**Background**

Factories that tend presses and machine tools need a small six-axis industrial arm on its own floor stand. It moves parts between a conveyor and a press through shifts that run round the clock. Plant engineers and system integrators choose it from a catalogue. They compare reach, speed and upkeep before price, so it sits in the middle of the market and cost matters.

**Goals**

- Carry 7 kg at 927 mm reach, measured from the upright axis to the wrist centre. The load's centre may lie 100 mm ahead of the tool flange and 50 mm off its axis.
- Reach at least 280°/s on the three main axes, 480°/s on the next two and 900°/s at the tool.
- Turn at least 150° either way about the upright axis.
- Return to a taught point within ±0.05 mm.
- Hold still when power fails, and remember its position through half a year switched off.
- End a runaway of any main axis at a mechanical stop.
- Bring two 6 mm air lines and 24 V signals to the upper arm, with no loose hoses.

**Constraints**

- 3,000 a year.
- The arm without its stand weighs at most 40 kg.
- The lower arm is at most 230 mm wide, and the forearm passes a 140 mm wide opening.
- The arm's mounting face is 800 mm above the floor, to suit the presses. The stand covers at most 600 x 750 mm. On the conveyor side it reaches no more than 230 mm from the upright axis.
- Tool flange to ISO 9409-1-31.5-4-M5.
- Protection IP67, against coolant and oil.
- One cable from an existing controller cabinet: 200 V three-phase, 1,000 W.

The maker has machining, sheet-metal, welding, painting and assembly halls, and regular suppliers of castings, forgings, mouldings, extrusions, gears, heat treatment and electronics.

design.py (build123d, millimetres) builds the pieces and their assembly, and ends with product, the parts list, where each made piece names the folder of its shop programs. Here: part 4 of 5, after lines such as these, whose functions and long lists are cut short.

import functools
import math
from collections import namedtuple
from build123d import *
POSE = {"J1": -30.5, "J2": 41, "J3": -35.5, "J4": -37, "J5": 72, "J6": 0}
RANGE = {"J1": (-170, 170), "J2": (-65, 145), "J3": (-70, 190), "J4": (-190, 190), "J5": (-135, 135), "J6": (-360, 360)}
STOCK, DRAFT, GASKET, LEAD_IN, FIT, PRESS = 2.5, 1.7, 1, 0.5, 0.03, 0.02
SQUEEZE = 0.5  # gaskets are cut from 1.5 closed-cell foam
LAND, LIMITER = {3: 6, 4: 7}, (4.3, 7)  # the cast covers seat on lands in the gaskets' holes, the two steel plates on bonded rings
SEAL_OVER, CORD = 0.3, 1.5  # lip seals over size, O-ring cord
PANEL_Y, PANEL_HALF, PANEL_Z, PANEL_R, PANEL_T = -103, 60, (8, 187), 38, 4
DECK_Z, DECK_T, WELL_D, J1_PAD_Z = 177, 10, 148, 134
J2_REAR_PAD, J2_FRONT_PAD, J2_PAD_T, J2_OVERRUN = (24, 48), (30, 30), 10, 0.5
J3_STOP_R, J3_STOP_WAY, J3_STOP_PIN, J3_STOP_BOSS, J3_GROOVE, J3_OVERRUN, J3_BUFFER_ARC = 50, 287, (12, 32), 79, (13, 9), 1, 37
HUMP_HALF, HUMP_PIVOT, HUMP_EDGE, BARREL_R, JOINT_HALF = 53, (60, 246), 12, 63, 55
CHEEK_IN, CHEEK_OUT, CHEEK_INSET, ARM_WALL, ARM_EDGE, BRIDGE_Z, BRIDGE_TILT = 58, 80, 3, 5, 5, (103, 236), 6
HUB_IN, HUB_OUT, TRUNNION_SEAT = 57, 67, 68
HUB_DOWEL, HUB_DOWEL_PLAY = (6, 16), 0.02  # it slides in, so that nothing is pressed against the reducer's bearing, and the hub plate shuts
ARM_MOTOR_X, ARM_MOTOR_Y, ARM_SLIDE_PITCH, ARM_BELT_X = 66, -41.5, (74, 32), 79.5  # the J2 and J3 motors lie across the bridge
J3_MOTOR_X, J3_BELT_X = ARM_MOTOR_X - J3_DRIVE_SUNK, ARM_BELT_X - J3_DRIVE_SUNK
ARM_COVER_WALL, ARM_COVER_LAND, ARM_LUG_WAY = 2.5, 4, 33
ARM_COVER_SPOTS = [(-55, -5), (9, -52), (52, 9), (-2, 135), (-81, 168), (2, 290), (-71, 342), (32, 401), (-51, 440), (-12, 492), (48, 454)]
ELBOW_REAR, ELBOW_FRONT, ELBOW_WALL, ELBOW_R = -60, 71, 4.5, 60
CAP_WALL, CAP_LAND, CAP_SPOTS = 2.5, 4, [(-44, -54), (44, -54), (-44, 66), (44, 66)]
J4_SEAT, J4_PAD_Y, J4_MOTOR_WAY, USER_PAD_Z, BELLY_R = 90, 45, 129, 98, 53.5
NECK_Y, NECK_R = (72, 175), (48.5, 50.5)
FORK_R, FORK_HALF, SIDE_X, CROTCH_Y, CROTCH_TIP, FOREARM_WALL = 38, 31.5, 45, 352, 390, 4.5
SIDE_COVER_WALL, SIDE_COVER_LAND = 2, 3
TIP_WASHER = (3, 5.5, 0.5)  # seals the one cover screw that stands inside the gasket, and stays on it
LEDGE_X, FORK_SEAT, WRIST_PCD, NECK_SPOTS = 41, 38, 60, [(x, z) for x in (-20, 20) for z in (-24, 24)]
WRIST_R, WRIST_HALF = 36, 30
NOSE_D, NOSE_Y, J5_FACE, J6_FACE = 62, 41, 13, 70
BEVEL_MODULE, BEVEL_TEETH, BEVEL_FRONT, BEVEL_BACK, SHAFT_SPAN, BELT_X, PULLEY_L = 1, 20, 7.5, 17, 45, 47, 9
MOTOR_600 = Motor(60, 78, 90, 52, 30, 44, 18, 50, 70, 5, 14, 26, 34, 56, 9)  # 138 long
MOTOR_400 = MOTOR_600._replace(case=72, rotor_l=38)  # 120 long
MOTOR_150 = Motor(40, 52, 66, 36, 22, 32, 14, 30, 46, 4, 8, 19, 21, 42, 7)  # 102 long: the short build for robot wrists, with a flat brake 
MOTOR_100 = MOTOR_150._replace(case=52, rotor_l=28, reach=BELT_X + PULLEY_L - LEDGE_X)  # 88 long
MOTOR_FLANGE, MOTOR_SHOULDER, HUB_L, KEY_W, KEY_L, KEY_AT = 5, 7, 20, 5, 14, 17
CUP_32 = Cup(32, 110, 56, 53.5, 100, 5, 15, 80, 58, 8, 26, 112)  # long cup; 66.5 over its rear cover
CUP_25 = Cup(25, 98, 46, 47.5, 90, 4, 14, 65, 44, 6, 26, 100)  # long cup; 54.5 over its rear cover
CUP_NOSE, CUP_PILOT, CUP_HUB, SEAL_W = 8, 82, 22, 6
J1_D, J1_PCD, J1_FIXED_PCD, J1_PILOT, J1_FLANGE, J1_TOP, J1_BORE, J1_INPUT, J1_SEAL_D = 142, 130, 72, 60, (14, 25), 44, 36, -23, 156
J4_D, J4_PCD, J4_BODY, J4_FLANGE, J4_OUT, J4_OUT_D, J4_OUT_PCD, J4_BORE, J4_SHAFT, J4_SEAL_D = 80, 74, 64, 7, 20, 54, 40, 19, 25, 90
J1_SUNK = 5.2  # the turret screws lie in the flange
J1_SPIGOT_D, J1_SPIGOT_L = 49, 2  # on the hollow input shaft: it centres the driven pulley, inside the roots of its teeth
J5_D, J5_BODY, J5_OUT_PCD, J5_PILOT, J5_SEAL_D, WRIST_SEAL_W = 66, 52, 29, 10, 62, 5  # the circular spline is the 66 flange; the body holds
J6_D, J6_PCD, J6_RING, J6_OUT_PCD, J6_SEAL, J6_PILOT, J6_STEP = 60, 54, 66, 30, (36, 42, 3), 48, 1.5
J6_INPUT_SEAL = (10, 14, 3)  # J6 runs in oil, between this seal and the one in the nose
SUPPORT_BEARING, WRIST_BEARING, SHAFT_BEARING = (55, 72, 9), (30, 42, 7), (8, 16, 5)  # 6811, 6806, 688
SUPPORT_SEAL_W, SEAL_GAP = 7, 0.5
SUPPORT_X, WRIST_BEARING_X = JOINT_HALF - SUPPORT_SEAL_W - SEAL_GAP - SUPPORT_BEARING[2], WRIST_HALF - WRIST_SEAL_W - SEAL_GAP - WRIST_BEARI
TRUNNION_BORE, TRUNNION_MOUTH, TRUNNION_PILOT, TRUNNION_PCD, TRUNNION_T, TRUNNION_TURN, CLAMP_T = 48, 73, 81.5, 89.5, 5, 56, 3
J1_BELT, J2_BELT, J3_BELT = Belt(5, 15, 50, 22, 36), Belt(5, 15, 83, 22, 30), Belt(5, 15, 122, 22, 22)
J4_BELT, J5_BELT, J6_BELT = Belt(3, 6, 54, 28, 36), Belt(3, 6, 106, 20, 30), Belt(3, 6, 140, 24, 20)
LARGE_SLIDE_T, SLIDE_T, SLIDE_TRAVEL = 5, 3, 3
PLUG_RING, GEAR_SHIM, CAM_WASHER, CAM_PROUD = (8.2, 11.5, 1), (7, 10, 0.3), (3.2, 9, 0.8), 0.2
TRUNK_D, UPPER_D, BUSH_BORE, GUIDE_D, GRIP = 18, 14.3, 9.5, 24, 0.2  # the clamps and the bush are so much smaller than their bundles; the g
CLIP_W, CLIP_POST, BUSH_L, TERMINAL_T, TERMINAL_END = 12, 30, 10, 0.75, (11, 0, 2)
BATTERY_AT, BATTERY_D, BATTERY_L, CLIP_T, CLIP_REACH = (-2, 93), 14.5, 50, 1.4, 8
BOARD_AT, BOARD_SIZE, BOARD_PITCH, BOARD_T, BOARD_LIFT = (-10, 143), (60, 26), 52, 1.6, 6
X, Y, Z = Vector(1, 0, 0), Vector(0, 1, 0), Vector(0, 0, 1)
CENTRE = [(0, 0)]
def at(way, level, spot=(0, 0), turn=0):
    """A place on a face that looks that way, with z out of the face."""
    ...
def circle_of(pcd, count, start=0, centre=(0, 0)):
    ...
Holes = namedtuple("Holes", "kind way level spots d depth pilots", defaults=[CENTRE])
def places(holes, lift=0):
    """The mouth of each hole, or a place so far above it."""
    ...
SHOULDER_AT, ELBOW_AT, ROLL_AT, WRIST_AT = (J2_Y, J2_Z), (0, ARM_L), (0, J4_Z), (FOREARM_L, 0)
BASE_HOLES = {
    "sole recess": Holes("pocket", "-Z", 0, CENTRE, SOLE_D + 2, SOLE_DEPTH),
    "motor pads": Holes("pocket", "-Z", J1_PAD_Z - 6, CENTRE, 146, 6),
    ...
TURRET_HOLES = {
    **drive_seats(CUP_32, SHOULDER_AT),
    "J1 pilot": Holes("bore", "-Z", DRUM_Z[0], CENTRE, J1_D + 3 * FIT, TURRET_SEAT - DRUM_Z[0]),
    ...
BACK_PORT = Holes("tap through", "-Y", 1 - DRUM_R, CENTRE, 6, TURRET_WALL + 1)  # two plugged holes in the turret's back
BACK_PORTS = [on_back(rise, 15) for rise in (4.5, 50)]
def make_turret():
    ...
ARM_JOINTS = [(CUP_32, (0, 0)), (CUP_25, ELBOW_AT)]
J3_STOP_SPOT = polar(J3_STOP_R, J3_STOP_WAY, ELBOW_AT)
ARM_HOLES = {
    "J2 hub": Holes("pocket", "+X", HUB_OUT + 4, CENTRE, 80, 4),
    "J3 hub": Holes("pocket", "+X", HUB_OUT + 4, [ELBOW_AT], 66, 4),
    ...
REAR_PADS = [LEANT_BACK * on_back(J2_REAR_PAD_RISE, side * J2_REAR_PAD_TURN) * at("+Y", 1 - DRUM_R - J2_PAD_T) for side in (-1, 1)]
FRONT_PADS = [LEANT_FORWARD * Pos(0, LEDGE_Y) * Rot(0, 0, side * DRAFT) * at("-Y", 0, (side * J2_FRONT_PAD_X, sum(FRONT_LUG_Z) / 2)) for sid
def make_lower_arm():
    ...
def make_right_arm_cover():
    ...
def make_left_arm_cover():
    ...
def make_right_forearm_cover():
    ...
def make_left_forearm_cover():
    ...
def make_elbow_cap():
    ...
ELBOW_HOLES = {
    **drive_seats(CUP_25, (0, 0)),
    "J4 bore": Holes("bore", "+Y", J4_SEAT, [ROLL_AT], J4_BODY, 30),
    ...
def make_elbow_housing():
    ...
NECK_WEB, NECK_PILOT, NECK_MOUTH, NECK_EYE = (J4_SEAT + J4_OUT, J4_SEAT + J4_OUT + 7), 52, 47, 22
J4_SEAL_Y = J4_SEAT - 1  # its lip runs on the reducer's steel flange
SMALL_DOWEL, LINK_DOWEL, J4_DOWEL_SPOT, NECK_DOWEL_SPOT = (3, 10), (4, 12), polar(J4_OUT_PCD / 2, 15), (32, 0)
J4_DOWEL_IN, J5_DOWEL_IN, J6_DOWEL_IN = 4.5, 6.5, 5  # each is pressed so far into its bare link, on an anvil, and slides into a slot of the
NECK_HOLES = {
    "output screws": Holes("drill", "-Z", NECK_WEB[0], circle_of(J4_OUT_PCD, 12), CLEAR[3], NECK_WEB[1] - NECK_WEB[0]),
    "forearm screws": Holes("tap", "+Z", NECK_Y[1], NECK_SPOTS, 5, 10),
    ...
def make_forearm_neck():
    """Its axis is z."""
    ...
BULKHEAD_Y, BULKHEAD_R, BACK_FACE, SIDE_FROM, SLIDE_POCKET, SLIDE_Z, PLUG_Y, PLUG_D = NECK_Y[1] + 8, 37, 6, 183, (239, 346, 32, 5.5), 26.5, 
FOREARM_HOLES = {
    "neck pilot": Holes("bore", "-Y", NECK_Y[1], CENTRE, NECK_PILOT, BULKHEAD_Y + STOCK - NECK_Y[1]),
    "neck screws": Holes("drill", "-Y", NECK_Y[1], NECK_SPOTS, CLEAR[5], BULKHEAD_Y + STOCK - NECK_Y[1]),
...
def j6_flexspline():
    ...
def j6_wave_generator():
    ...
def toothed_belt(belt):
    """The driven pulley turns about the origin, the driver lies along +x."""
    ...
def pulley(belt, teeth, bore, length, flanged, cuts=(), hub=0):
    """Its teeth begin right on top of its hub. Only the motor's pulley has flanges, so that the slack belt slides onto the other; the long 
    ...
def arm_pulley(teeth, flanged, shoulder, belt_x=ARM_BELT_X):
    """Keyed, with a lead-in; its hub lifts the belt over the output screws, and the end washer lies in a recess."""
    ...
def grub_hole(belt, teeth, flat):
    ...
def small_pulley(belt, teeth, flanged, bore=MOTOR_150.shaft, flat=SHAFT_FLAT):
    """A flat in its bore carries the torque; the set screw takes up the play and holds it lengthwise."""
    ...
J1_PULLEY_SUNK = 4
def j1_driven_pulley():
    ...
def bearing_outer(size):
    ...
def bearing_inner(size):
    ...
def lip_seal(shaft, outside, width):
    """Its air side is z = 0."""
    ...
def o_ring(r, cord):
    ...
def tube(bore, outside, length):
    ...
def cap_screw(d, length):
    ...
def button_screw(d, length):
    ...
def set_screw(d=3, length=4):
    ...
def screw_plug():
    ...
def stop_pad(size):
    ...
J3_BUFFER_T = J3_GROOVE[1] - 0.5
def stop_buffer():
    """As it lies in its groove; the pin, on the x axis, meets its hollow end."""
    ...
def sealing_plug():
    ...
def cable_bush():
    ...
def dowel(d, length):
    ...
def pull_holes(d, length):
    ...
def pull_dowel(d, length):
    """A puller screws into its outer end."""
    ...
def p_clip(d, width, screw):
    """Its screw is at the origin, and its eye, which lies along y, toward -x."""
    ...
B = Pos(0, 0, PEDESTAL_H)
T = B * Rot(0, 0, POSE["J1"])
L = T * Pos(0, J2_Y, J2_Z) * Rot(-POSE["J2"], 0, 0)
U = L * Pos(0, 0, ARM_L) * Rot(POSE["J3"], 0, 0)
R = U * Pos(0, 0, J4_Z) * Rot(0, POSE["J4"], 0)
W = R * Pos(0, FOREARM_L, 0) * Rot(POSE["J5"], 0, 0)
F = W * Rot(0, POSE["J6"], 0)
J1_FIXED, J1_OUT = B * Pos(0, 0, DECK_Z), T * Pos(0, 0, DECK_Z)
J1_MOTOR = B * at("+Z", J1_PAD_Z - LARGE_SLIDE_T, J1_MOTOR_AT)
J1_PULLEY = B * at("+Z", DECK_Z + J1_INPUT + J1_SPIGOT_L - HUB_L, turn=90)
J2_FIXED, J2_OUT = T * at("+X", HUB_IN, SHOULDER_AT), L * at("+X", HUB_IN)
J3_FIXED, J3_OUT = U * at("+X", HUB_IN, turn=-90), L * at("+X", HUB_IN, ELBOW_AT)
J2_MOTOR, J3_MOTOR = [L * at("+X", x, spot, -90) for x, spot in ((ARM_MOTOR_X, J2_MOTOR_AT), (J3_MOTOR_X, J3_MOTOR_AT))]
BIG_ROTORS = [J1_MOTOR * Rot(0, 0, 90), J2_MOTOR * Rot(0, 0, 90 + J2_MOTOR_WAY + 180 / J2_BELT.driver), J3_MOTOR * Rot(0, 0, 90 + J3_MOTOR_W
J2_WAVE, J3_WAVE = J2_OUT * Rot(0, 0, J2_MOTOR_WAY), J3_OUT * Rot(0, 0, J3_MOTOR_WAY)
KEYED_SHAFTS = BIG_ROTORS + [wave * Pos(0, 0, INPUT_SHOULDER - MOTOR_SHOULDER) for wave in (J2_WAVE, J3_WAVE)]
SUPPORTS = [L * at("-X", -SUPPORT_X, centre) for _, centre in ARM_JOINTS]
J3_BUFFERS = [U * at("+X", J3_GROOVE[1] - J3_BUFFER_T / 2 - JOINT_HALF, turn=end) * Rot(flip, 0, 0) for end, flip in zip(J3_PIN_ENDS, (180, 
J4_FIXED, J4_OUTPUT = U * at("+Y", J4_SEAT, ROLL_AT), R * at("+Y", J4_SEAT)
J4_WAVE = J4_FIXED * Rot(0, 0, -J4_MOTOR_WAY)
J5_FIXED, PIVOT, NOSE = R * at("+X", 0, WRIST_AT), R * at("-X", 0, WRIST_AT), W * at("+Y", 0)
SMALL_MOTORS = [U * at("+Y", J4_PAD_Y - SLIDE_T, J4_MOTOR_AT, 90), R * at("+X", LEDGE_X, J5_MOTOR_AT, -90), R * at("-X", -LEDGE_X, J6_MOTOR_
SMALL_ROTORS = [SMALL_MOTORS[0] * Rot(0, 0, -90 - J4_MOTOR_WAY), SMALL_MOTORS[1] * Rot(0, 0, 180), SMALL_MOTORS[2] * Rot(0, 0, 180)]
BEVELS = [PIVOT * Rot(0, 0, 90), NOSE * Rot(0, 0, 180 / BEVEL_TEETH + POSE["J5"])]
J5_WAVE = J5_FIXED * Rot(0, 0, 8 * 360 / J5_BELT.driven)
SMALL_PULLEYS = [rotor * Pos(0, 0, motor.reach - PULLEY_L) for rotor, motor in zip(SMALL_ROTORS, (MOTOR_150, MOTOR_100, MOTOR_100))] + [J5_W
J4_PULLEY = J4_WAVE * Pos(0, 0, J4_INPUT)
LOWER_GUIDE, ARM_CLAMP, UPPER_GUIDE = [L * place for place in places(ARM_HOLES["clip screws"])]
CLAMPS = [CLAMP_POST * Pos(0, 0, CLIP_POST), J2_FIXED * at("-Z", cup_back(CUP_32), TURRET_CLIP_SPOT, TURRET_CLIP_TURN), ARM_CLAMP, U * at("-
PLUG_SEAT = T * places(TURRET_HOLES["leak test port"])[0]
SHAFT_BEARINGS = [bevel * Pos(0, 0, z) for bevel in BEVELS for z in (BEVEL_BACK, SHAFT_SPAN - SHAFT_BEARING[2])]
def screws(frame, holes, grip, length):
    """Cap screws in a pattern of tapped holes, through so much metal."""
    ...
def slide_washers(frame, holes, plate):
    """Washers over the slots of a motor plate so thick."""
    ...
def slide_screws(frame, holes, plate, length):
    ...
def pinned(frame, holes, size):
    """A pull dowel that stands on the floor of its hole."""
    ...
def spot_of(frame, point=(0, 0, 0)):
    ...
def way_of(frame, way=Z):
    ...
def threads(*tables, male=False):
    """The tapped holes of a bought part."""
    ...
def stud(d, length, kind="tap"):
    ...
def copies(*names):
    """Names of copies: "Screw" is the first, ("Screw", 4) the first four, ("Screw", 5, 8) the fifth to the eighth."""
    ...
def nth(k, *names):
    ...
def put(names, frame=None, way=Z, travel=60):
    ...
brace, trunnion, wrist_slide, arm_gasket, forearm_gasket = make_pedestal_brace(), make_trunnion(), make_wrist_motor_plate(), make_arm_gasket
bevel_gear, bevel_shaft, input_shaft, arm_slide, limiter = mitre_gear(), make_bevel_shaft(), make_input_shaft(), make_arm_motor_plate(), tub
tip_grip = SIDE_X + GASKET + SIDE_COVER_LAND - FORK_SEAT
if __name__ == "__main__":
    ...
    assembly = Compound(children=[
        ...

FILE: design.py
        J1_FIXED * j1_circular_spline(),  # J1 circular spline-1
        J1_OUT * j1_flexspline(),  # J1 flexspline-1
        J1_FIXED * Rot(0, 0, 90) * j1_wave_generator(),  # J1 wave generator-1
        *screws(J1_FIXED, J1_FIXED_HOLES["base"], DECK_T, 20),  # J1 reducer screw
        J1_PULLEY * j1_driven_pulley(),  # J1 driven pulley-1
        *screws(J1_FIXED * Rot(0, 0, 90), J1_INPUT_HOLES["pulley"], HUB_L - J1_SPIGOT_L - J1_PULLEY_SUNK, 20),  # J1 pulley screw with thread lock
        J1_PULLEY * Pos(0, 0, 1.5) * toothed_belt(J1_BELT),  # J1 belt-1
        BIG_ROTORS[0] * Pos(0, 0, MOTOR_SHOULDER) * pulley(J1_BELT, J1_BELT.driver, MOTOR_400.shaft, HUB_L, True, [keyway()]),  # J1 motor pulley-1
        B * Pos(0, 0, J1_PAD_Z - LARGE_SLIDE_T) * make_j1_motor_plate(),  # J1 motor plate-1
        *slide_washers(B, BASE_HOLES["motor plate screws"], LARGE_SLIDE_T),  # J1 slide washer
        *slide_screws(B, BASE_HOLES["motor plate screws"], LARGE_SLIDE_T, 16),  # J1 slide screw
        *[place * motor_stator(MOTOR_400) for place in (J1_MOTOR, J3_MOTOR)],  # Motor 400 W stator
        *[place * motor_rotor(MOTOR_400) for place in BIG_ROTORS[::2]],  # Motor 400 W rotor
        *[place * motor_brake(MOTOR_400) for place in (J1_MOTOR, J3_MOTOR)],  # Motor 400 W brake
        *[place * motor_encoder(MOTOR_400) for place in (J1_MOTOR, J3_MOTOR)],  # Motor 400 W encoder
        J2_MOTOR * motor_stator(MOTOR_600),  # Motor 600 W stator-1
        BIG_ROTORS[1] * motor_rotor(MOTOR_600),  # Motor 600 W rotor-1
        J2_MOTOR * motor_brake(MOTOR_600),  # Motor 600 W brake-1
        J2_MOTOR * motor_encoder(MOTOR_600),  # Motor 600 W encoder-1
        *[motor * place * cap_screw(5, 10) for motor in (J1_MOTOR, J2_MOTOR, J3_MOTOR) for place in places(motor_screws(MOTOR_600))],  # Large motor screw
        *[motor * Rot(0, 0, 90) * arm_slide for motor in (J2_MOTOR, J3_MOTOR)],  # Arm motor plate
        *[washer for joint in ("J2", "J3") for washer in slide_washers(L, ARM_HOLES[joint + " slide screws"], LARGE_SLIDE_T)],  # Arm slide washer
        *[screw for joint in ("J2", "J3") for screw in slide_screws(L, ARM_HOLES[joint + " slide screws"], LARGE_SLIDE_T, 12)],  # Arm slide screw
        *[rotor * Pos(0, 0, MOTOR_SHOULDER) * arm_pulley(J2_BELT.driver, True, ARM_MOTOR_X + MOTOR_SHOULDER) for rotor in BIG_ROTORS[1:]],  # Arm motor pulley
        KEYED_SHAFTS[3] * Pos(0, 0, MOTOR_SHOULDER) * arm_pulley(J2_BELT.driven, False, HUB_IN + INPUT_SHOULDER),  # J2 driven pulley-1
        KEYED_SHAFTS[4] * Pos(0, 0, MOTOR_SHOULDER) * arm_pulley(J3_BELT.driven, False, HUB_IN + INPUT_SHOULDER, J3_BELT_X),  # J3 driven pulley-1
        J2_WAVE * Pos(0, 0, ARM_BELT_X - HUB_IN) * toothed_belt(J2_BELT),  # J2 belt-1
        J3_WAVE * Pos(0, 0, J3_BELT_X - HUB_IN) * toothed_belt(J3_BELT),  # J3 belt-1
        *[wave * input_shaft for wave in (J2_WAVE, J3_WAVE)],  # Input shaft
        *[shaft * key_seat() * parallel_key() for shaft in KEYED_SHAFTS],  # Shaft key
        *[wave * key_seat(INPUT_KEYS[0]) * parallel_key() for wave in (J2_WAVE, J3_WAVE)],  # Shaft key
        *[shaft * Pos(0, 0, MOTOR_SHOULDER + HUB_L) * tube(5.5, 18, 2) for shaft in KEYED_SHAFTS],  # Shaft end washer
        *[shaft * Pos(0, 0, MOTOR_SHOULDER + HUB_L + 2) * button_screw(5, 12) for shaft in BIG_ROTORS],  # Shaft end screw with thread lock
        *[shaft * Pos(0, 0, MOTOR_SHOULDER + HUB_L + 2) * cap_screw(5, 70) for shaft in KEYED_SHAFTS[3:]],  # Draw screw with thread lock
        J1_OUT * make_j1_guide_tube(),  # J1 guide tube-1
        *screws(J1_OUT, J1_OUTPUT_HOLES["tube"], 3, 8),  # Guide tube screw
        T * make_turret(),  # Turret-1
        *screws(T, TURRET_HOLES["J1 screws"], J1_FLANGE[1] - J1_FLANGE[0] - J1_SUNK, 16),  # Turret screw
        *screws(T, TURRET_HOLES["pad screws"], 0, 8),  # Pad screw
        PLUG_SEAT * tube(*PLUG_RING),  # Plug sealing ring-1
        PLUG_SEAT * Pos(0, 0, PLUG_RING[2]) * screw_plug(),  # Screw plug-1
        *[T * port * places(BACK_PORT, -0.3)[0] * set_screw(6, 6) for port in BACK_PORTS],  # Blanking screw with thread lock
        J2_FIXED * cup_circular_spline(CUP_32, J2_BACK_HOLES),  # J2 circular spline-1
        J2_FIXED * cup_bearing(CUP_32),  # J2 crossed roller bearing-1
        J2_OUT * cup_flexspline(CUP_32),  # J2 flexspline-1
        J2_WAVE * cup_wave_generator(CUP_32),  # J2 wave generator-1
        *screws(T, TURRET_HOLES["reducer screws"], CUP_32.length - CUP_32.sunk, 50),  # J2 reducer screw
        T * at("-X", JOINT_HALF, SHOULDER_AT) * lip_seal(CUP_32.out_d, CUP_32.seal_d, SEAL_W),  # J2 seal-1
        *[place * bearing_outer(SUPPORT_BEARING) for place in SUPPORTS],  # Support bearing outer ring
        *[place * bearing_inner(SUPPORT_BEARING) for place in SUPPORTS],  # Support bearing inner ring
        *[L * at("+X", -JOINT_HALF, centre) * lip_seal(*SUPPORT_BEARING[:2], SUPPORT_SEAL_W) for _, centre in ARM_JOINTS],  # Support seal
        L * make_lower_arm(),  # Lower arm-1
        *[L * place * stop_pad(J2_REAR_PAD) for place in REAR_PADS],  # J2 stop pad
        *[L * place * stop_pad(J2_FRONT_PAD) for place in FRONT_PADS],  # J2 front stop pad
        L * at("-X", J3_BUFFER_T - JOINT_HALF, J3_STOP_SPOT) * pull_dowel(*J3_STOP_PIN),  # J3 stop pin-1
        *[place * stop_buffer() for place in J3_BUFFERS],  # J3 stop buffer
        *[pinned(frame, cup_output_holes(cup)["dowel"], HUB_DOWEL) for frame, cup in ((J2_OUT, CUP_32), (J3_OUT, CUP_25))],  # Hub dowel
        L * at("+X", HUB_OUT) * make_j2_hub_plate(),  # J2 hub plate-1
        *screws(J2_OUT, cup_output_holes(CUP_32)["output"], HUB_OUT - HUB_IN + CLAMP_T, 25),  # J2 output screw
        L * at("+X", HUB_OUT, ELBOW_AT) * make_j3_hub_plate(),  # J3 hub plate-1
        *screws(J3_OUT, cup_output_holes(CUP_25)["output"], HUB_OUT - HUB_IN + CLAMP_T, 25),  # J3 output screw
        *[L * at("-X", -TRUNNION_SEAT, centre, -TRUNNION_TURN) * trunnion for _, centre in ARM_JOINTS],  # Trunnion
        *screws(L, ARM_HOLES["trunnion screws"], TRUNNION_T, 10),  # Trunnion screw
        *[L * at("-X", -TRUNNION_SEAT - TRUNNION_GROOVE[1] - TRUNNION_GROOVE[2] / 2, centre) * o_ring(TRUNNION_GROOVE[0] + CORD / 2, CORD) for _, centre in ARM_JOINTS],  # Trunnion O ring
        *[place * p_clip(TRUNK_D, CLIP_W, 4) for place in CLAMPS[:3]],  # Harness clip
        CLAMPS[3] * p_clip(UPPER_D, CLIP_W, 4),  # Small harness clip-1
        *[place * p_clip(GUIDE_D, CLIP_W, 4) for place in (LOWER_GUIDE, UPPER_GUIDE)],  # Large harness clip
        *[place * Pos(0, 0, 2 * CLIP_T) * cap_screw(4, 8) for place in (*CLAMPS, LOWER_GUIDE, UPPER_GUIDE)],  # Harness clip screw
        *[L * at("+X", x) * arm_gasket for x in (CHEEK_OUT, -CHEEK_OUT - GASKET - SQUEEZE)],  # Arm gasket
        L * make_right_arm_cover(),  # Right arm cover-1
        L * make_left_arm_cover(),  # Left arm cover-1
        *[screw for side in ("right", "left") for screw in screws(L, ARM_HOLES[side + " cover screws"], GASKET + ARM_COVER_LAND, 12)],  # Arm cover screw
        U * make_elbow_housing(),  # Elbow housing-1
        J3_FIXED * cup_circular_spline(CUP_25),  # J3 circular spline-1
        J3_FIXED * cup_bearing(CUP_25),  # J3 crossed roller bearing-1
        J3_OUT * cup_flexspline(CUP_25),  # J3 flexspline-1
        J3_WAVE * cup_wave_generator(CUP_25),  # J3 wave generator-1
        *screws(U, ELBOW_HOLES["reducer screws"], CUP_25.length - CUP_25.sunk, 40),  # J3 reducer screw
        U * at("-X", JOINT_HALF) * lip_seal(CUP_25.out_d, CUP_25.seal_d, SEAL_W),  # J3 seal-1
        U * at("-Y", ELBOW_REAR) * make_elbow_gasket(),  # Elbow gasket-1
        U * make_elbow_cap(),  # Elbow cap-1
        *screws(U, ELBOW_HOLES["cap screws"], GASKET + CAP_LAND, 12),  # Elbow cap screw
        J4_FIXED * j4_circular_spline(),  # J4 circular spline-1
        J4_OUTPUT * j4_flexspline(),  # J4 flexspline-1
        J4_WAVE * j4_wave_generator(),  # J4 wave generator-1
        *screws(U, ELBOW_HOLES["J4 screws"], J4_FLANGE, 16),  # J4 reducer screw
        J4_PULLEY * small_pulley(J4_BELT, J4_BELT.driven, False, J4_SHAFT, J4_FLAT),  # J4 driven pulley-1
        J4_PULLEY * Pos(0, 0, 1.5) * toothed_belt(J4_BELT),  # J4 belt-1
        U * at("-Y", J4_PAD_Y) * make_j4_motor_plate(),  # J4 motor plate-1
        SMALL_MOTORS[0] * motor_stator(MOTOR_150),  # Motor 150 W stator-1
        *[place * motor_stator(MOTOR_100) for place in SMALL_MOTORS[1:]],  # Motor 100 W stator
        SMALL_ROTORS[0] * motor_rotor(MOTOR_150),  # Motor 150 W rotor-1
        *[place * motor_rotor(MOTOR_100) for place in SMALL_ROTORS[1:]],  # Motor 100 W rotor
        SMALL_MOTORS[0] * motor_brake(MOTOR_150),  # Motor 150 W brake-1
        *[place * motor_brake(MOTOR_100) for place in SMALL_MOTORS[1:]],  # Motor 100 W brake
        SMALL_MOTORS[0] * motor_encoder(MOTOR_150),  # Motor 150 W encoder-1
        *[place * motor_encoder(MOTOR_100) for place in SMALL_MOTORS[1:]],  # Motor 100 W encoder
        *[motor * Pos(*spot, SLIDE_T) * cap_screw(4, 8) for motor in SMALL_MOTORS for spot in circle_of(MOTOR_150.pcd, 2, 45)],  # Small motor screw
        *[motor * Rot(0, 0, 90) * wrist_slide for motor in SMALL_MOTORS[1:]],  # Wrist motor plate
        *slide_washers(U, ELBOW_HOLES["motor plate screws"], SLIDE_T),  # Slide washer
        *[washer for side in ("right", "left") for washer in slide_washers(R, FOREARM_HOLES[side + " slide screws"], SLIDE_T)],  # Slide washer
        *slide_screws(U, ELBOW_HOLES["motor plate screws"], SLIDE_T, 10),  # Slide screw
        *[screw for side in ("right", "left") for screw in slide_screws(R, FOREARM_HOLES[side + " slide screws"], SLIDE_T, 10)],  # Slide screw
        SMALL_PULLEYS[0] * small_pulley(J4_BELT, J4_BELT.driver, True),  # J4 motor pulley-1
        SMALL_PULLEYS[1] * small_pulley(J5_BELT, J5_BELT.driver, True),  # J5 motor pulley-1
        SMALL_PULLEYS[2] * small_pulley(J6_BELT, J6_BELT.driver, True),  # J6 motor pulley-1
        SMALL_PULLEYS[3] * small_pulley(J5_BELT, J5_BELT.driven, False),  # J5 driven pulley-1
        SMALL_PULLEYS[4] * small_pulley(J6_BELT, J6_BELT.driven, True),  # J6 driven pulley-1
        *[place * at("+X", SHAFT_FLAT + 4, (0, PULLEY_L / 2)) * set_screw() for place in SMALL_PULLEYS],  # Pulley set screw with thread lock
        J4_PULLEY * at("+X", J4_FLAT + 4, (0, PULLEY_L / 2)) * set_screw(),  # Pulley set screw with thread lock-6
        J4_OUTPUT * make_j4_guide_tube(),  # J4 guide tube-1
        R * at("+Y", J4_SEAL_Y) * lip_seal(J4_D, J4_SEAL_D, SEAL_W),  # J4 seal-1
        R * at("+Y", 0) * make_forearm_neck(),  # Forearm neck-1
        R * at("+Y", NECK_Y[1] - BUSH_L) * cable_bush(),  # Wrist cable bush-1
        *screws(J4_OUTPUT, J4_OUTPUT_HOLES["neck"], NECK_WEB[1] - NECK_WEB[0], 12),  # J4 output screw
        R * at("+Y", 0) * places(NECK_HOLES["output dowel"], -J4_DOWEL_IN)[0] * dowel(*SMALL_DOWEL),  # J4 dowel-1
        R * at("+Y", NECK_Y[1] - 7, NECK_DOWEL_SPOT) * dowel(*LINK_DOWEL),  # Forearm dowel-1
        R * make_forearm(),  # Forearm-1
        *screws(R * at("+Y", 0), NECK_HOLES["forearm screws"], BULKHEAD_Y - NECK_Y[1], 16),  # Forearm screw
        *[R * at("+Y", PLUG_Y, spot) * sealing_plug() for spot in NECK_SPOTS],  # Sealing plug
        J5_FIXED * j5_circular_spline(),  # J5 circular spline-1
        W * at("+X", 0) * j5_flexspline(),  # J5 flexspline-1
        J5_WAVE * j5_wave_generator(),  # J5 wave generator-1
        *screws(R, FOREARM_HOLES["right flange screws"], 4, 10),  # J5 reducer screw
        J5_FIXED * Pos(0, 0, BELT_X + 1.5) * Rot(0, 0, 180) * toothed_belt(J5_BELT),  # J5 belt-1
        PIVOT * make_wrist_pivot(),  # Wrist pivot-1
        *screws(R, FOREARM_HOLES["left flange screws"], 4, 10),  # Pivot screw
        PIVOT * Pos(0, 0, BELT_X + 1.5) * Rot(0, 0, 180) * toothed_belt(J6_BELT),  # J6 belt-1
        *[R * at("+X", x) * forearm_gasket for x in (SIDE_X, -SIDE_X - GASKET - SQUEEZE)],  # Forearm gasket
        R * make_right_forearm_cover(),  # Right forearm cover-1
        R * make_left_forearm_cover(),  # Left forearm cover-1
        *[screw for side in ("right", "left") for screw in screws(R, FOREARM_HOLES[side + " cover screws"], GASKET + SIDE_COVER_LAND, 10)],  # Forearm cover screw
        *[R * places(FOREARM_HOLES[side + " tip screw"], tip_grip)[0] * tube(*TIP_WASHER) for side in ("right", "left")],  # Sealing washer
        *[screw for side in ("right", "left") for screw in screws(R, FOREARM_HOLES[side + " tip screw"], tip_grip + TIP_WASHER[2], 16)],  # Cover tip screw
        W * make_wrist_housing(),  # Wrist housing-1
        W * at("-X", WRIST_HALF) * lip_seal(J5_BODY, J5_SEAL_D, WRIST_SEAL_W),  # J5 seal-1
        W * at("+X", -WRIST_HALF) * lip_seal(*WRIST_BEARING[:2], WRIST_SEAL_W),  # Pivot seal-1
        W * places(WRIST_HOLES["output dowel"], -J5_DOWEL_IN)[0] * dowel(*LINK_DOWEL),  # J5 dowel-1
        *screws(W * at("+X", 0), J5_OUTPUT_HOLES["wrist"], J5_FACE - GEAR_ROOM_X, 16),  # J5 output screw
        W * at("-X", -WRIST_BEARING_X) * bearing_outer(WRIST_BEARING),  # Wrist bearing outer ring-1
        W * at("-X", -WRIST_BEARING_X) * bearing_inner(WRIST_BEARING),  # Wrist bearing inner ring-1
        NOSE * make_pinion_sleeve(),  # Pinion sleeve-1
        NOSE * Pos(0, 0, SHAFT_SPAN - SHAFT_BEARING[2] - SEAL_GAP - J6_INPUT_SEAL[2]) * lip_seal(*J6_INPUT_SEAL),  # J6 input seal-1
        *[place * bearing_outer(SHAFT_BEARING) for place in SHAFT_BEARINGS],  # Shaft bearing outer ring
        *[place * bearing_inner(SHAFT_BEARING) for place in SHAFT_BEARINGS],  # Shaft bearing inner ring
        *[place * bevel_shaft for place in BEVELS],  # Bevel shaft
        *[place * Pos(0, 0, BEVEL_BACK + SHAFT_BEARING[2]) * tube(*BEARING_SPACER) for place in BEVELS],  # Bearing spacer
        *[place * Pos(0, 0, GEAR_BACK) * tube(*GEAR_SHIM) for place in BEVELS],  # Gear shim
        *[place * bevel_gear for place in BEVELS],  # Bevel gear
        *[place * at("-Z", BEVEL_FRONT) * cap_screw(3, 8) for place in BEVELS],  # Gear screw with thread lock
        NOSE * j6_circular_spline(),  # J6 circular spline-1
        F * at("+Y", 0) * j6_flexspline(),  # J6 flexspline-1
        F * at("+Y", 0) * places(J6_OUTPUT_HOLES["oil plug"], -0.3)[0] * set_screw(6, 6),  # J6 oil plug with thread lock-1
        BEVELS[1] * j6_wave_generator(),  # J6 wave generator-1
        BEVELS[1] * Pos(0, 0, SHAFT_END + CAM_PROUD) * tube(*CAM_WASHER),  # J6 end washer-1
        BEVELS[1] * Pos(0, 0, SHAFT_END + CAM_PROUD + CAM_WASHER[2]) * cap_screw(3, 6),  # J6 end screw with thread lock-1
        W * at("-Y", J6_RING + J6_SEAL[2]) * lip_seal(*J6_SEAL),  # J6 seal-1
        NOSE * make_wrist_nose(),  # Wrist nose-1
        *screws(W, WRIST_HOLES["nose screws"], NOSE_SEAT - NOSE_Y, 35),  # Nose screw
        F * at("+Y", 0) * places(FLANGE_HOLES["dowel"], -J6_DOWEL_IN)[0] * dowel(*SMALL_DOWEL),  # J6 dowel-1
        F * at("+Y", 0) * make_tool_flange(),  # Tool flange-1
        *screws(F * at("+Y", 0), J6_OUTPUT_HOLES["flange"], FLANGE_SEAT - J6_FACE, 10),  # Flange screw
    ])

    BLUE, GREY = "#1668c8 paint", "#c2c6c2 paint"
    made = {
        ("mild steel S235", GREY): ["Floor plate", "Pedestal column", "Pedestal brace", "Pedestal top"],
        ("aluminium A356", BLUE): ["Base", "Turret", "Lower arm", "Elbow housing", "Forearm neck", "Forearm", "Wrist housing"],
        ("aluminium A380", BLUE): ["Right arm cover", "Left arm cover", "Elbow cap", "Right forearm cover", "Left forearm cover"],
        ("aluminium 6061-T6", BLUE): ["Wrist nose", "Pinion sleeve"],
        ("aluminium 6061-T6", "dark grey anodised aluminium"): ["Trunnion", "Wrist pivot"],
        ("steel C45", "blackened steel"): ["J2 hub plate", "J3 hub plate", "Input shaft", "Bevel shaft"],
        ("steel C45", "zinc steel"): ["J1 stop pin"],
        ("stainless steel 303", "stainless steel"): ["Tool flange"],
        ("mild steel S235", "zinc steel"): ["Connector plate", "Bottom cover", "J1 motor plate", "Arm motor plate", "J4 motor plate", "Wrist motor plate"],
        ("acetal (POM)", "white plastic"): ["J1 guide tube", "J4 guide tube"],
        ("foam", "#0f4f9c rubber"): ["Bottom gasket", "Connector plate gasket", "Arm gasket", "Elbow gasket", "Forearm gasket"],
        ("FR4", "green"): ["Battery board"],
    }
    standard = {
        "ISO4762 M3x6": ["Board screw", "Battery clip screw", "J6 end screw with thread lock"], "ISO4762 M3x8": ["Guide tube screw", "Gear screw with thread lock"],
        "ISO4762 M3x10": ["J5 reducer screw", "Pivot screw", "Forearm cover screw", "Flange screw"],
        "ISO4762 M3x12": ["J4 output screw"], "ISO4762 M3x16": ["J4 reducer screw", "Cover tip screw"], "ISO4762 M3x20": ["J1 pulley screw with thread lock"], "ISO4762 M3x35": ["Nose screw"],
        "ISO4762 M4x8": ["Socket screw", "Small motor screw", "Arm earth screw", "Turret earth screw", "Harness clip screw"], "ISO4762 M4x10": ["Slide screw", "Trunnion screw"],
        "ISO4762 M4x12": ["Arm cover screw", "Elbow cap screw", "Arm slide screw"], "ISO4762 M4x16": ["J5 output screw"], "ISO4762 M4x40": ["J3 reducer screw"],
        "ISO4762 M5x8": ["Pad screw"], "ISO4762 M5x10": ["Large motor screw"], "ISO4762 M5x16": ["J1 slide screw", "Forearm screw", "Turret screw"],
        "ISO4762 M5x20": ["J1 reducer screw"], "ISO4762 M5x50": ["J2 reducer screw"], "ISO4762 M5x70": ["Draw screw with thread lock"],
        "ISO7380 M5x12": ["Shaft end screw with thread lock"], "ISO7089 M4": ["Arm slide washer", "Slide washer"], "ISO7089 M5": ["J1 slide washer"],
        "ISO2338 3x10": ["J4 dowel", "J6 dowel"], "ISO2338 4x12": ["Forearm dowel", "J5 dowel"],
        "ISO4762 M6x25": ["J3 output screw"], "ISO4762 M8x25": ["J2 output screw"], "ISO4762 M10x35": ["Foot bolt"], "ISO7089 M10": ["Foot washer"], "ISO2338 6x16": ["Foot dowel"],
        "ISO7380 M4x8": ["Bottom cover screw"], "ISO7380 M4x10": ["Earth screw"], "ISO7380 M4x12": ["Connector plate screw"], "ISO10511 M4": ["Earth nut"],
        "ISO4026 M3x4": ["Pulley set screw with thread lock"], "ISO4026 M4x8": ["Stop pin set screw with thread lock"], "ISO4026 M6x6": ["Blanking screw with thread lock", "J6 oil plug with thread lock"],
    }

    bright = ["Foot bolt", "Foot washer", "Pad screw", "Connector plate screw", "Socket screw", "Earth screw"]

    def unit(name, **parts):
        """The pieces of a bought unit: (piece, grams, finish) and, if it has any, its threads."""
        material = lambda finish: {"aluminium": "aluminium", "plastic": "PVC", "rubber": "rubber NBR"}.get(finish.split()[-1], "steel")
        return {piece: {"bought": name, "material": material(finish), "finish": finish, "grams": grams} | ({"threads": more[0]} if more and more[0] else {})
                for piece, grams, finish, *more in parts.values()}

    def servo(watts, torque, rpm, brake, motor, grams):
        name = f"Motor {watts} W "
        return unit(f"AC servo motor {watts} W 200 V, {torque} N m, up to {rpm} rpm, {motor.frame} mm frame, with holding brake {brake} N m 24 V and absolute encoder",
                    stator=(name + "stator", 0.56 * grams, "black paint", threads({"flange": motor_screws(motor)})), rotor=(name + "rotor", 0.21 * grams, "steel", threads(rotor_holes(motor))),
                    brake=(name + "brake", 0.19 * grams, "dark grey paint"), encoder=(name + "encoder", 0.04 * grams, "#a02020 paint"))

    def reducer(joint, kind, grams, fixed={}, output={}, wave={}):
        name = f"strain wave reducer, {kind}, with crossed roller output bearing"
        return unit(name, ring=(joint + " circular spline", grams[0], "grey steel", threads(fixed)), cup=(joint + " flexspline", grams[1], "bright steel", threads(output)),
                    cam=(joint + " wave generator", grams[2], "blackened steel", threads(wave)), **{"bearing": (joint + " crossed roller bearing", mass, "steel") for mass in grams[3:]})

    def single(name, material, finish, grams, tapped=None):
        return {"bought": name, "material": material, "finish": finish, "grams": grams} | ({"threads": tapped} if tapped else {})

    def belt_name(belt):
        return f"timing belt HTD {belt.pitch}M, {belt.width} wide, endless, {belt.teeth * belt.pitch} long, {belt.teeth} teeth"

    def pulley_entry(belt, teeth, bore, grams, flat=None, hub=False):
        name = f"timing pulley HTD {belt.pitch}M, {teeth} teeth, {belt.width} mm belt, bore {bore}" + " with a flat" * bool(flat) + ", with hub" * hub
        return single(name, "aluminium 6061", "aluminium", grams, flat and threads({"grub": grub_hole(belt, teeth, flat)}))

    def seal_entry(shaft, outside, width, grams):
        return single(f"rotary shaft seal {shaft} x {outside} x {width}, NBR", "rubber", "black rubber", grams)

    def rings(place, name, grams):
        return unit(name, outer=(place + " bearing outer ring", 0.65 * grams, "ground steel"), inner=(place + " bearing inner ring", 0.35 * grams, "ground steel"))

    case = lambda watts, k=1: nth(k, *[f"Motor {watts} W {part}" for part in ("stator", "brake", "encoder")])
    whole = lambda watts, k=1: case(watts, k) + nth(k, f"Motor {watts} W rotor")
    gear_set = lambda joint: nth(1, joint + " circular spline", joint + " flexspline", joint + " wave generator")
    bearing = lambda place, k=1: nth(k, place + " bearing outer ring", place + " bearing inner ring")
    shaft_end = lambda k: nth(k, "Shaft key", "Shaft end washer", "Shaft end screw with thread lock")
    cup_input = lambda joint, k: copies(joint + " wave generator", joint + " driven pulley") + nth(k, "Input shaft", "Draw screw with thread lock") + nth(k + 3, "Shaft key", "Shaft end washer") + nth(k + 5, "Shaft key")
    hinge = lambda name, on, moves, frame, way=Z: {"name": name, "type": "hinge", "on": on, "moves": moves, "at": spot_of(frame), "axis": way_of(frame, way)}
    axis = lambda name, *rest: hinge(name, *rest) | {"range": [end - POSE[name] for end in RANGE[name]]}
    spin = lambda name, on, frame: hinge(name, on, name, frame)
    group = lambda name, *steps: {"group": name, "steps": list(steps)}
    belted = lambda joint, wheel=None: {"follows": joint + " rotor", "drive": joint + " input", "between": [wheel or joint + " motor pulley-1", joint + " driven pulley-1"], "belt": joint + " belt-1"}
    reduced = lambda joint, ratio, output="flexspline": {"follows": joint + " input", "drive": joint, "ratio": ratio, "between": nth(1, joint + " wave generator", f"{joint} {output}"), "unit": True}
    drive = lambda joint, watts, k, rated, peak, speed: {"joint": joint, "by": nth(k, f"Motor {watts} W stator", f"Motor {watts} W rotor"), "rated": rated, "peak": peak, "speed": speed, "brake": True}

    def reducer_steps(joint, k, frame):
        return [put(gear_set(joint) + copies(joint + " crossed roller bearing"), frame, X, 90), put(copies((joint + " reducer screw", 12)), frame, X, 90), put(copies(joint + " seal"), frame, X),
                put(bearing("Support", k), frame, -X), put(nth(k, "Support seal"), frame, -X)]

    def pulley_steps(k, wheel, screw):
        shaft = KEYED_SHAFTS[k - 1]
        return [put(nth(k, "Shaft key"), shaft, X, 6), put([wheel], shaft), put(nth(k, "Shaft end washer"), shaft), put([screw], shaft, Z, 80)]

    def large_motor(k, motor, slide, wheel):
        frame = BIG_ROTORS[k - 1]
        return group(f"J{k} motor", put(motor), put([slide], frame), put(copies(("Large motor screw", 4 * k - 3, 4 * k)), frame, -Z, 150), *pulley_steps(k, wheel, f"Shaft end screw with thread lock-{k}"))

    def cheek_steps(joint, k, motor):
        return [group(joint + " trunnion", put(nth(k, "Trunnion")), put(nth(k, "Trunnion O ring"), L, X)), put([f"@{joint} trunnion"], L, -X, 80), put(copies(("Trunnion screw", 4 * k - 3, 4 * k)), L, -X),
                put(nth(k, "Hub dowel"), L, X), put(copies(joint + " hub plate"), L, X), put(copies((joint + " output screw", 8)), L, X),
                group(joint + " input shaft", put(nth(k, "Input shaft")), put(nth(k + 5, "Shaft key"), KEYED_SHAFTS[k + 2], X)), put([f"@{joint} input shaft"], L, X),
                *pulley_steps(k + 3, joint + " driven pulley-1", f"Draw screw with thread lock-{k}"),
                large_motor(k + 1, motor, f"Arm motor plate-{k}", f"Arm motor pulley-{k}"), put([f"@{joint} motor"], L, X, 170), put(copies(joint + " belt")) | {"in_place": "wound"},
                put(copies(("Arm slide washer", 4 * k - 3, 4 * k)), L, X), put(copies(("Arm slide screw", 4 * k - 3, 4 * k)), L, X)]

    def belt_motor(joint, k, motor, slide):
        frame, rotor = SMALL_MOTORS[k - 1], SMALL_ROTORS[k - 1]
        return group(joint + " motor", put(motor), put([slide], frame), put(copies(("Small motor screw", 2 * k - 1, 2 * k)), frame), put(copies(joint + " motor pulley"), frame),
                     put(nth(k, "Pulley set screw with thread lock"), rotor, X))

    def cover_steps(cover, gasket, frame, way):
        return [group(cover, put(copies(cover)), put([gasket], frame, -way)), put(["@" + cover], frame, way)]

    def bevel_steps(k, housing, *seals):
        frame = BEVELS[k - 1]
        return [put([housing]), put(bearing("Shaft", 2 * k - 1), frame, -Z), *[put([seal], frame) for seal in seals], put(nth(k, "Bearing spacer"), frame), put(bearing("Shaft", 2 * k), frame), put(nth(k, "Bevel shaft"), frame),
                put(nth(k, "Gear shim"), frame, -Z), put(nth(k, "Bevel gear"), frame, -Z), put(nth(k, "Gear screw with thread lock"), frame, -Z)]

    def go(seconds, *angles):
        return {"move": {joint: angle - POSE[joint] for joint, angle in zip(POSE, angles)}, "seconds": seconds}

    product = {
        "name": "Six-axis industrial robot arm, 7 kg, 927 mm reach, on a pedestal",
        "yearly": 3000,
        "pieces": {
            **{name: {"folder": name.lower().replace(" ", "_"), "material": material, "finish": finish} for (material, finish), names in made.items() for name in names},
            **{name: {"bought": size} | ({"finish": "zinc steel"} if name in bright else {}) for size, names in standard.items() for name in names},
            **servo(600, 1.91, 6000, 2.2, MOTOR_600, 1900), **servo(400, 1.27, 6000, 1.5, MOTOR_400, 1500), **servo(150, 0.48, 6000, 0.5, MOTOR_150, 650), **servo(100, 0.32, 7000, 0.4, MOTOR_100, 550),
            **reducer("J1", "hollow hat unit size 32, 50 to 1, 76 N m", (910, 950, 740), J1_FIXED_HOLES, J1_OUTPUT_HOLES, J1_INPUT_HOLES),
            **reducer("J2", "sealed high-torque cup unit size 32, 80 to 1, 168 N m at a mean 1500 rpm (153 at 2000)", (950, 610, 360, 1000), J2_BACK_HOLES, cup_output_holes(CUP_32), CUP_INPUT_HOLES),
            **reducer("J3", "sealed high-torque cup unit size 25, 80 to 1, 82 N m", (750, 400, 250, 690), {}, cup_output_holes(CUP_25), CUP_INPUT_HOLES),
            **reducer("J4", "high-torque hollow unit size 17, 50 to 1, 21 N m", (570, 200, 130), output=J4_OUTPUT_HOLES),
            **reducer("J5", "high-torque cup unit size 17, 50 to 1, 21 N m", (225, 95, 60), output=J5_OUTPUT_HOLES),
            **reducer("J6", "flat unit size 17, 50 to 1, 11 N m, peak 23, for an oil bath", (220, 110, 50), output=J6_OUTPUT_HOLES),
            **rings("Support", "sealed ball bearing 6811-2RS C3, 55 x 72 x 9", 83), **rings("Wrist", "sealed ball bearing 6806-2RS C3, 30 x 42 x 7", 26), **rings("Shaft", "sealed ball bearing 688-2RS C4, 8 x 16 x 5", 4),
            **{f"J{k} belt": single(belt_name(belt), "rubber", "black rubber", grams) | {"flexible": True}
               for k, (belt, grams) in enumerate(((J1_BELT, 14), (J2_BELT, 23), (J3_BELT, 34), (J4_BELT, 2), (J5_BELT, 4), (J6_BELT, 6)), 1)},
            "J1 motor pulley": pulley_entry(J1_BELT, J1_BELT.driver, MOTOR_400.shaft, 36), "J1 driven pulley": pulley_entry(J1_BELT, J1_BELT.driven, J1_BORE, 58),
            "Arm motor pulley": pulley_entry(J2_BELT, J2_BELT.driver, MOTOR_600.shaft, 35, hub=True), "J2 driven pulley": pulley_entry(J2_BELT, J2_BELT.driven, MOTOR_600.shaft, 68, hub=True),
            "J3 driven pulley": pulley_entry(J3_BELT, J3_BELT.driven, MOTOR_600.shaft, 34, hub=True), "J4 driven pulley": pulley_entry(J4_BELT, J4_BELT.driven, J4_SHAFT, 8, J4_FLAT),
            **{name + " pulley": pulley_entry(belt, teeth, MOTOR_150.shaft, grams, SHAFT_FLAT) for name, belt, teeth, grams in (
                ("J4 motor", J4_BELT, J4_BELT.driver, 11), ("J5 motor", J5_BELT, J5_BELT.driver, 5), ("J5 driven", J5_BELT, J5_BELT.driven, 12), ("J6 motor", J6_BELT, J6_BELT.driver, 8), ("J6 driven", J6_BELT, J6_BELT.driven, 4))},
            "Bevel gear": single("mitre gear module 1, 20 teeth, cut, case hardened and lapped in pairs", "case-hardening steel 16MnCr5", "ground steel", 9.5),
            "J1 seal": seal_entry(J1_D, J1_SEAL_D, SEAL_W, 25), "J2 seal": seal_entry(CUP_32.out_d, CUP_32.seal_d, SEAL_W, 27), "J3 seal": seal_entry(CUP_25.out_d, CUP_25.seal_d, SEAL_W, 25),
            "J4 seal": seal_entry(J4_D, J4_SEAL_D, SEAL_W, 13), "J5 seal": seal_entry(J5_BODY, J5_SEAL_D, WRIST_SEAL_W, 7), "J6 seal": seal_entry(*J6_SEAL, 2),
            "Support seal": seal_entry(*SUPPORT_BEARING[:2], SUPPORT_SEAL_W, 14), "Pivot seal": seal_entry(*WRIST_BEARING[:2], WRIST_SEAL_W, 5), "J6 input seal": seal_entry(*J6_INPUT_SEAL, 0.4),
            "Trunnion O ring": single("O-ring 78 x 1.5, NBR", "rubber NBR", "black rubber", 0.6),
            **{name: single("hardened pull dowel pin ISO 8735 {} x {}".format(*size), "bearing steel 100Cr6", "ground steel", grams, threads(pull_holes(*size)))
               for name, size, grams in (("Hub dowel", HUB_DOWEL, 3.7), ("J3 stop pin", J3_STOP_PIN, 25))},
            **{name: single("urethane rubber stop pad {} x {} x {}, 60 Shore D".format(*size, J2_PAD_T), "rubber", "#0f4f9c rubber", grams)
               for name, size, grams in (("J2 stop pad", J2_REAR_PAD, 13.4), ("J2 front stop pad", J2_FRONT_PAD, 10.5))},
            "J3 stop buffer": single("urethane rubber buffer strip 13 x 8.5, 33 long, 70 Shore D", "rubber", "black rubber", 4.3),
            "Shaft key": single("parallel key DIN6885 A 5 x 5 x 14, steel C45", "steel C45", "steel", 2.5),
            "Shaft end washer": single("hardened shaft end washer 5.5 x 18 x 2, steel C45, 45 HRC", "steel C45", "blackened steel", 3.6),
            **{name: single(kind + " {:g} x {:g} x {:g}, ".format(*size) + material, material, material, grams) for name, kind, size, material, grams in (
                ("Gasket spacer", "spacer ring", (*LIMITER, GASKET), "stainless steel", 0.19), ("Bearing spacer", "ground bearing spacer", BEARING_SPACER, "steel", 3.8), ("Gear shim", "shim ring", GEAR_SHIM, "steel", 0.1),
                ("J6 end washer", "large washer ISO7093", CAM_WASHER, "steel", 0.35), ("Sealing washer", "flat sealing ring", TIP_WASHER, "aluminium", 0.02),
                ("Plug sealing ring", "flat sealing ring DIN 7603", PLUG_RING, "aluminium", 0.14))},
            "Earth terminal": single("bare crimp ring terminal M4, 0.5-1.5 mm2", "copper, tinned", "tin", 0.56),
            "Wrist cable bush": single("slit rubber cable bush 48 x 10, bore 9.5", "rubber", "black rubber", 20),
            "Relief valve": single("pressure relief valve M10 x 1 with face seal, opens at 10 kPa, IP67", "brass", "brass", 20, stud(10, 9, "tap fine")),
            "Screw plug": single("screw plug DIN908 M8x1, steel, hexagon socket 4", "steel", BLUE, 5.1, stud(8, 8, "tap fine")),
            "Sealing plug": single("sealing plug for an 11 mm hole, 7 long, NBR", "rubber", "#0f4f9c rubber", 1),
            "Air fitting": single("push-in bulkhead air fitting M10 x 1 with face seal, 6 mm tube outside and 4 mm inside", "brass", "brass", 20, stud(10, 9, "tap fine")),
            "Signal socket": single("circular connector M12 x 1, 12 poles, panel socket with face seal and cap", "brass", "nickel", 22, stud(12, 9, "tap fine")),
            "Board standoff": single("male-female hexagon standoff M3 x 6 + 4, brass", "brass", "brass", 1.3, stud(3, PANEL_T) + threads({"top": Holes("tap", "+Z", BOARD_LIFT, CENTRE, 3, 5.2)})),
            "Harness standoff": single("male-female hexagon standoff M4 x 30 + 4, steel", "steel", "zinc steel", 12.5, stud(4, PANEL_T) + threads({"top": Holes("tap", "+Z", CLIP_POST, CENTRE, 4, 8)})),
            "Encoder battery": single("lithium thionyl chloride battery ER14505, 3.6 V 2.6 Ah, with lead and plug", "steel", "#7030a0 plastic", 19),
            "Battery clip": single("nylon P-clip 14.3 mm, M3", "PA6", "black plastic", 1), "Harness clip": single("nylon P-clip 18 mm, 12 wide, M4", "PA6", "black plastic", 1.8),
            "Large harness clip": single("nylon P-clip 24 mm, 12 wide, M4", "PA6", "black plastic", 2.2), "Small harness clip": single("nylon P-clip 14.3 mm, 12 wide, M4", "PA6", "black plastic", 1.5),
            **unit("robot cable with rectangular connector size 10 B, modular insert: 20 power poles 250 V 10 A, 2 x 25 signal poles 50 V 4 A, and earth, IP67", socket=("Robot connector socket", 170, "aluminium"), lever=("Robot connector lever", 30, "zinc steel"),
                   gasket=("Robot connector gasket", 1, "black rubber"), hood=("Robot connector hood", 330, "aluminium"), lead=("Supply cable", 130, "#62666c plastic")),
        },
        "bodies": {
            "base": copies("Base"),
            "J1 input": copies("J1 wave generator", "J1 driven pulley", ("J1 pulley screw with thread lock", 6)),
            "J1 rotor": copies("Motor 400 W rotor", "J1 motor pulley") + shaft_end(1),
            "turret": copies("Turret", "J1 flexspline", "J1 guide tube", ("Guide tube screw", 3), ("Turret screw", 12), ("Pad screw", 2), "Screw plug", "Plug sealing ring", ("Blanking screw with thread lock", 2),
                             "J2 circular spline", "J2 crossed roller bearing", ("J2 reducer screw", 12), "J2 seal", "Support bearing outer ring", "Support seal", ("Earth terminal", 3, 3), "Turret earth screw")
                      + nth(2, "Harness clip", "Harness clip screw"),
            "lower arm": copies("Lower arm", "J2 flexspline", "J3 flexspline", "J2 hub plate", "J3 hub plate", ("Hub dowel", 2), ("J2 output screw", 8), ("J3 output screw", 8), ("J2 stop pad", 2), ("J2 front stop pad", 2), "J3 stop pin",
                                ("Arm motor plate", 2), ("Large motor screw", 5, 12), ("Arm slide washer", 8), ("Arm slide screw", 8), "J2 belt", "J3 belt", ("Earth terminal", 2, 2), "Arm earth screw",
                                ("Trunnion", 2), ("Trunnion O ring", 2), ("Trunnion screw", 8), ("Support bearing inner ring", 2), ("Large harness clip", 2), ("Harness clip screw", 5, 6),
                                ("Arm gasket", 2), "Right arm cover", "Left arm cover", ("Arm cover screw", 2 * len(ARM_COVER_SPOTS))) + nth(3, "Harness clip", "Harness clip screw") + case(600) + case(400, 2),
            "J2 input": cup_input("J2", 1),
            "J2 rotor": copies("Motor 600 W rotor", "Arm motor pulley") + shaft_end(2),
            "J3 input": cup_input("J3", 2),
            "J3 rotor": nth(2, "Motor 400 W rotor", "Arm motor pulley") + shaft_end(3),
            "elbow": copies("Elbow housing", "J3 circular spline", "J3 crossed roller bearing", ("J3 reducer screw", 12), "J3 seal", ("J3 stop buffer", 2), "Small harness clip", ("Harness clip screw", 4, 4),
                            "Elbow gasket", "Elbow cap", ("Elbow cap screw", 4), "J4 circular spline", ("J4 reducer screw", 12), "J4 belt", "J4 motor plate", ("Small motor screw", 2), ("Slide washer", 2), ("Slide screw", 2), ("Air fitting", 3, 4))
                     + nth(2, "Support bearing outer ring", "Support seal", "Signal socket") + case(150),
            "J4 input": copies("J4 wave generator", "J4 driven pulley") + nth(6, "Pulley set screw with thread lock"),
            "J4 rotor": copies("Motor 150 W rotor", "J4 motor pulley", "Pulley set screw with thread lock"),
            "forearm": copies("Forearm", "Forearm neck", "J4 flexspline", "J4 guide tube", "J4 seal", ("J4 output screw", 12), "J4 dowel", "Forearm dowel", ("Forearm screw", 4), ("Sealing plug", 4), "J5 circular spline",
                              ("J5 reducer screw", 8), "J5 belt", "J6 belt", "Wrist pivot", ("Pivot screw", 4), "Wrist bearing inner ring", ("Shaft bearing outer ring", 2), ("Wrist motor plate", 2),
                              ("Small motor screw", 3, 6), ("Slide washer", 3, 6), ("Slide screw", 3, 6), ("Forearm gasket", 2), "Right forearm cover", "Left forearm cover", ("Forearm cover screw", 8), ("Sealing washer", 2),
                              ("Cover tip screw", 2), "Wrist cable bush") + case(100) + case(100, 2),
            "J5 input": copies("J5 wave generator", "J5 driven pulley") + nth(4, "Pulley set screw with thread lock"),
            "J5 rotor": copies("Motor 100 W rotor", "J5 motor pulley") + nth(2, "Pulley set screw with thread lock"),
            "J6 rotor": copies(("Motor 100 W rotor", 2, 2), "J6 motor pulley") + nth(3, "Pulley set screw with thread lock"),
            "J6 cross shaft": copies("Bevel shaft", "Bearing spacer", "Gear shim", "Bevel gear", "Gear screw with thread lock", "J6 driven pulley", ("Shaft bearing inner ring", 2)) + nth(5, "Pulley set screw with thread lock"),
            "wrist": copies("Wrist housing", "J5 flexspline", "J5 seal", "Pivot seal", ("J5 output screw", 8), "J5 dowel", "Wrist bearing outer ring", "Pinion sleeve", ("Shaft bearing outer ring", 3, 4),
                            "J6 circular spline", "Wrist nose", "J6 seal", "J6 input seal", ("Nose screw", 6)),
            "J6 input": nth(2, "Bevel shaft", "Bearing spacer", "Gear shim", "Bevel gear", "Gear screw with thread lock")
                        + copies("J6 wave generator", "J6 end washer", "J6 end screw with thread lock", ("Shaft bearing inner ring", 3, 4)),
            "flange": copies("Tool flange", "J6 flexspline", "J6 oil plug with thread lock", "J6 dowel", ("Flange screw", 6)),
        },
        # Liquid sealant closes the metal joints of the reducers, neck, wrist pivot and nose, and the threads that pass through
        # the connector plate, the turret's back, the fork's cheeks, the nose and J6's output; the other screws have thread lock. Neither is drawn
        "joins": [
            # The pedestal is MAG welded.
            ["Pedestal column-1", "Floor plate-1", "weld"], ["Pedestal top-1", "Pedestal column-1", "weld"],
            *[[name, other, "weld"] for name in copies(("Pedestal brace", 3)) for other in ("Floor plate-1", "Pedestal column-1")],
            *[[name, seat + "-1", "press"] for seat, names in {
                "Pedestal top": copies(("Foot dowel", 2)), "Base": copies("J1 seal"), "Turret": copies("J2 seal", "Support bearing outer ring", "Support seal"), "Lower arm": copies("J3 stop pin"),
                "Elbow housing": ["J3 seal-1", "Support bearing outer ring-2", "Support seal-2"], "Forearm neck": copies("J4 seal", "Wrist cable bush", "J4 dowel", "Forearm dowel"), "Wrist nose": copies("J6 seal"),
                "Forearm": copies(("Sealing plug", 4)), "Wrist housing": copies("J5 dowel", "J5 seal", "Pivot seal", "Wrist bearing outer ring"), "Tool flange": copies("J6 dowel"),
                "Wrist pivot": copies(("Shaft bearing outer ring", 2)), "Pinion sleeve": copies(("Shaft bearing outer ring", 3, 4), "J6 input seal")}.items() for name in names],
            *[[f"Shaft bearing inner ring-{k}", f"Bevel shaft-{(k + 1) // 2}", "press"] for k in (1, 2, 3, 4)],
            # The gaskets are self-adhesive on the side of their cover.
            *[[name, seat + "-1", "glue"] for seat, names in {
                "Bottom cover": copies("Bottom gasket", ("Gasket spacer", 6)), "Connector plate": copies("Connector plate gasket", ("Gasket spacer", 7, 13)), "Elbow cap": copies("Elbow gasket"),
                "Right arm cover": ["Arm gasket-1"], "Left arm cover": ["Arm gasket-2"], "Right forearm cover": ["Forearm gasket-1"], "Left forearm cover": ["Forearm gasket-2"],
                "Lower arm": copies(("J2 stop pad", 2), ("J2 front stop pad", 2)), "Elbow housing": copies(("J3 stop buffer", 2))}.items() for name in names],
            ["Encoder battery-1", "Battery clip-1", "clamp"],
        ],
        # The ranges are the controller's. Within a degree past them J1 meets its pin, J2 its pads and J3 its buffers; J5 meets metal within 4. J4 and J6 turn more than once round and have no stop.
        "joints": [
            axis("J1", "base", "turret", J1_FIXED), axis("J2", "turret", "lower arm", L, -X), axis("J3", "lower arm", "elbow", U, X),
            axis("J4", "elbow", "forearm", J4_FIXED), axis("J5", "forearm", "wrist", W, X), axis("J6", "wrist", "flange", NOSE * Pos(0, 0, J6_FACE)),
            spin("J1 input", "base", J1_FIXED), spin("J1 rotor", "base", J1_MOTOR),
            spin("J2 input", "lower arm", J2_WAVE), spin("J2 rotor", "lower arm", J2_MOTOR), spin("J3 input", "lower arm", J3_WAVE), spin("J3 rotor", "lower arm", J3_MOTOR),
            spin("J4 input", "elbow", J4_FIXED), spin("J4 rotor", "elbow", SMALL_MOTORS[0]), spin("J5 input", "forearm", J5_FIXED * Pos(0, 0, FORK_SEAT)), spin("J5 rotor", "forearm", SMALL_MOTORS[1]),
            spin("J6 input", "wrist", NOSE * Pos(0, 0, NOSE_Y)), spin("J6 cross shaft", "wrist", PIVOT * Pos(0, 0, FORK_SEAT)), spin("J6 rotor", "forearm", SMALL_MOTORS[2]),
        ],
        # At J2 and J3 the motor rides with the flexspline, which adds one to the ratio.
        "couples": [
            reduced("J1", -50), belted("J1"), reduced("J2", 81, "circular spline"), belted("J2", "Arm motor pulley-1"), reduced("J3", 81, "circular spline"), belted("J3", "Arm motor pulley-2"),
            reduced("J4", -50), belted("J4"), reduced("J5", -50), belted("J5"),
            reduced("J6", -50), {"follows": "J6 cross shaft", "drive": "J6 input", "ratio": -1, "between": copies(("Bevel gear", 2))}, belted("J6") | {"drive": "J6 cross shaft"},
        ],
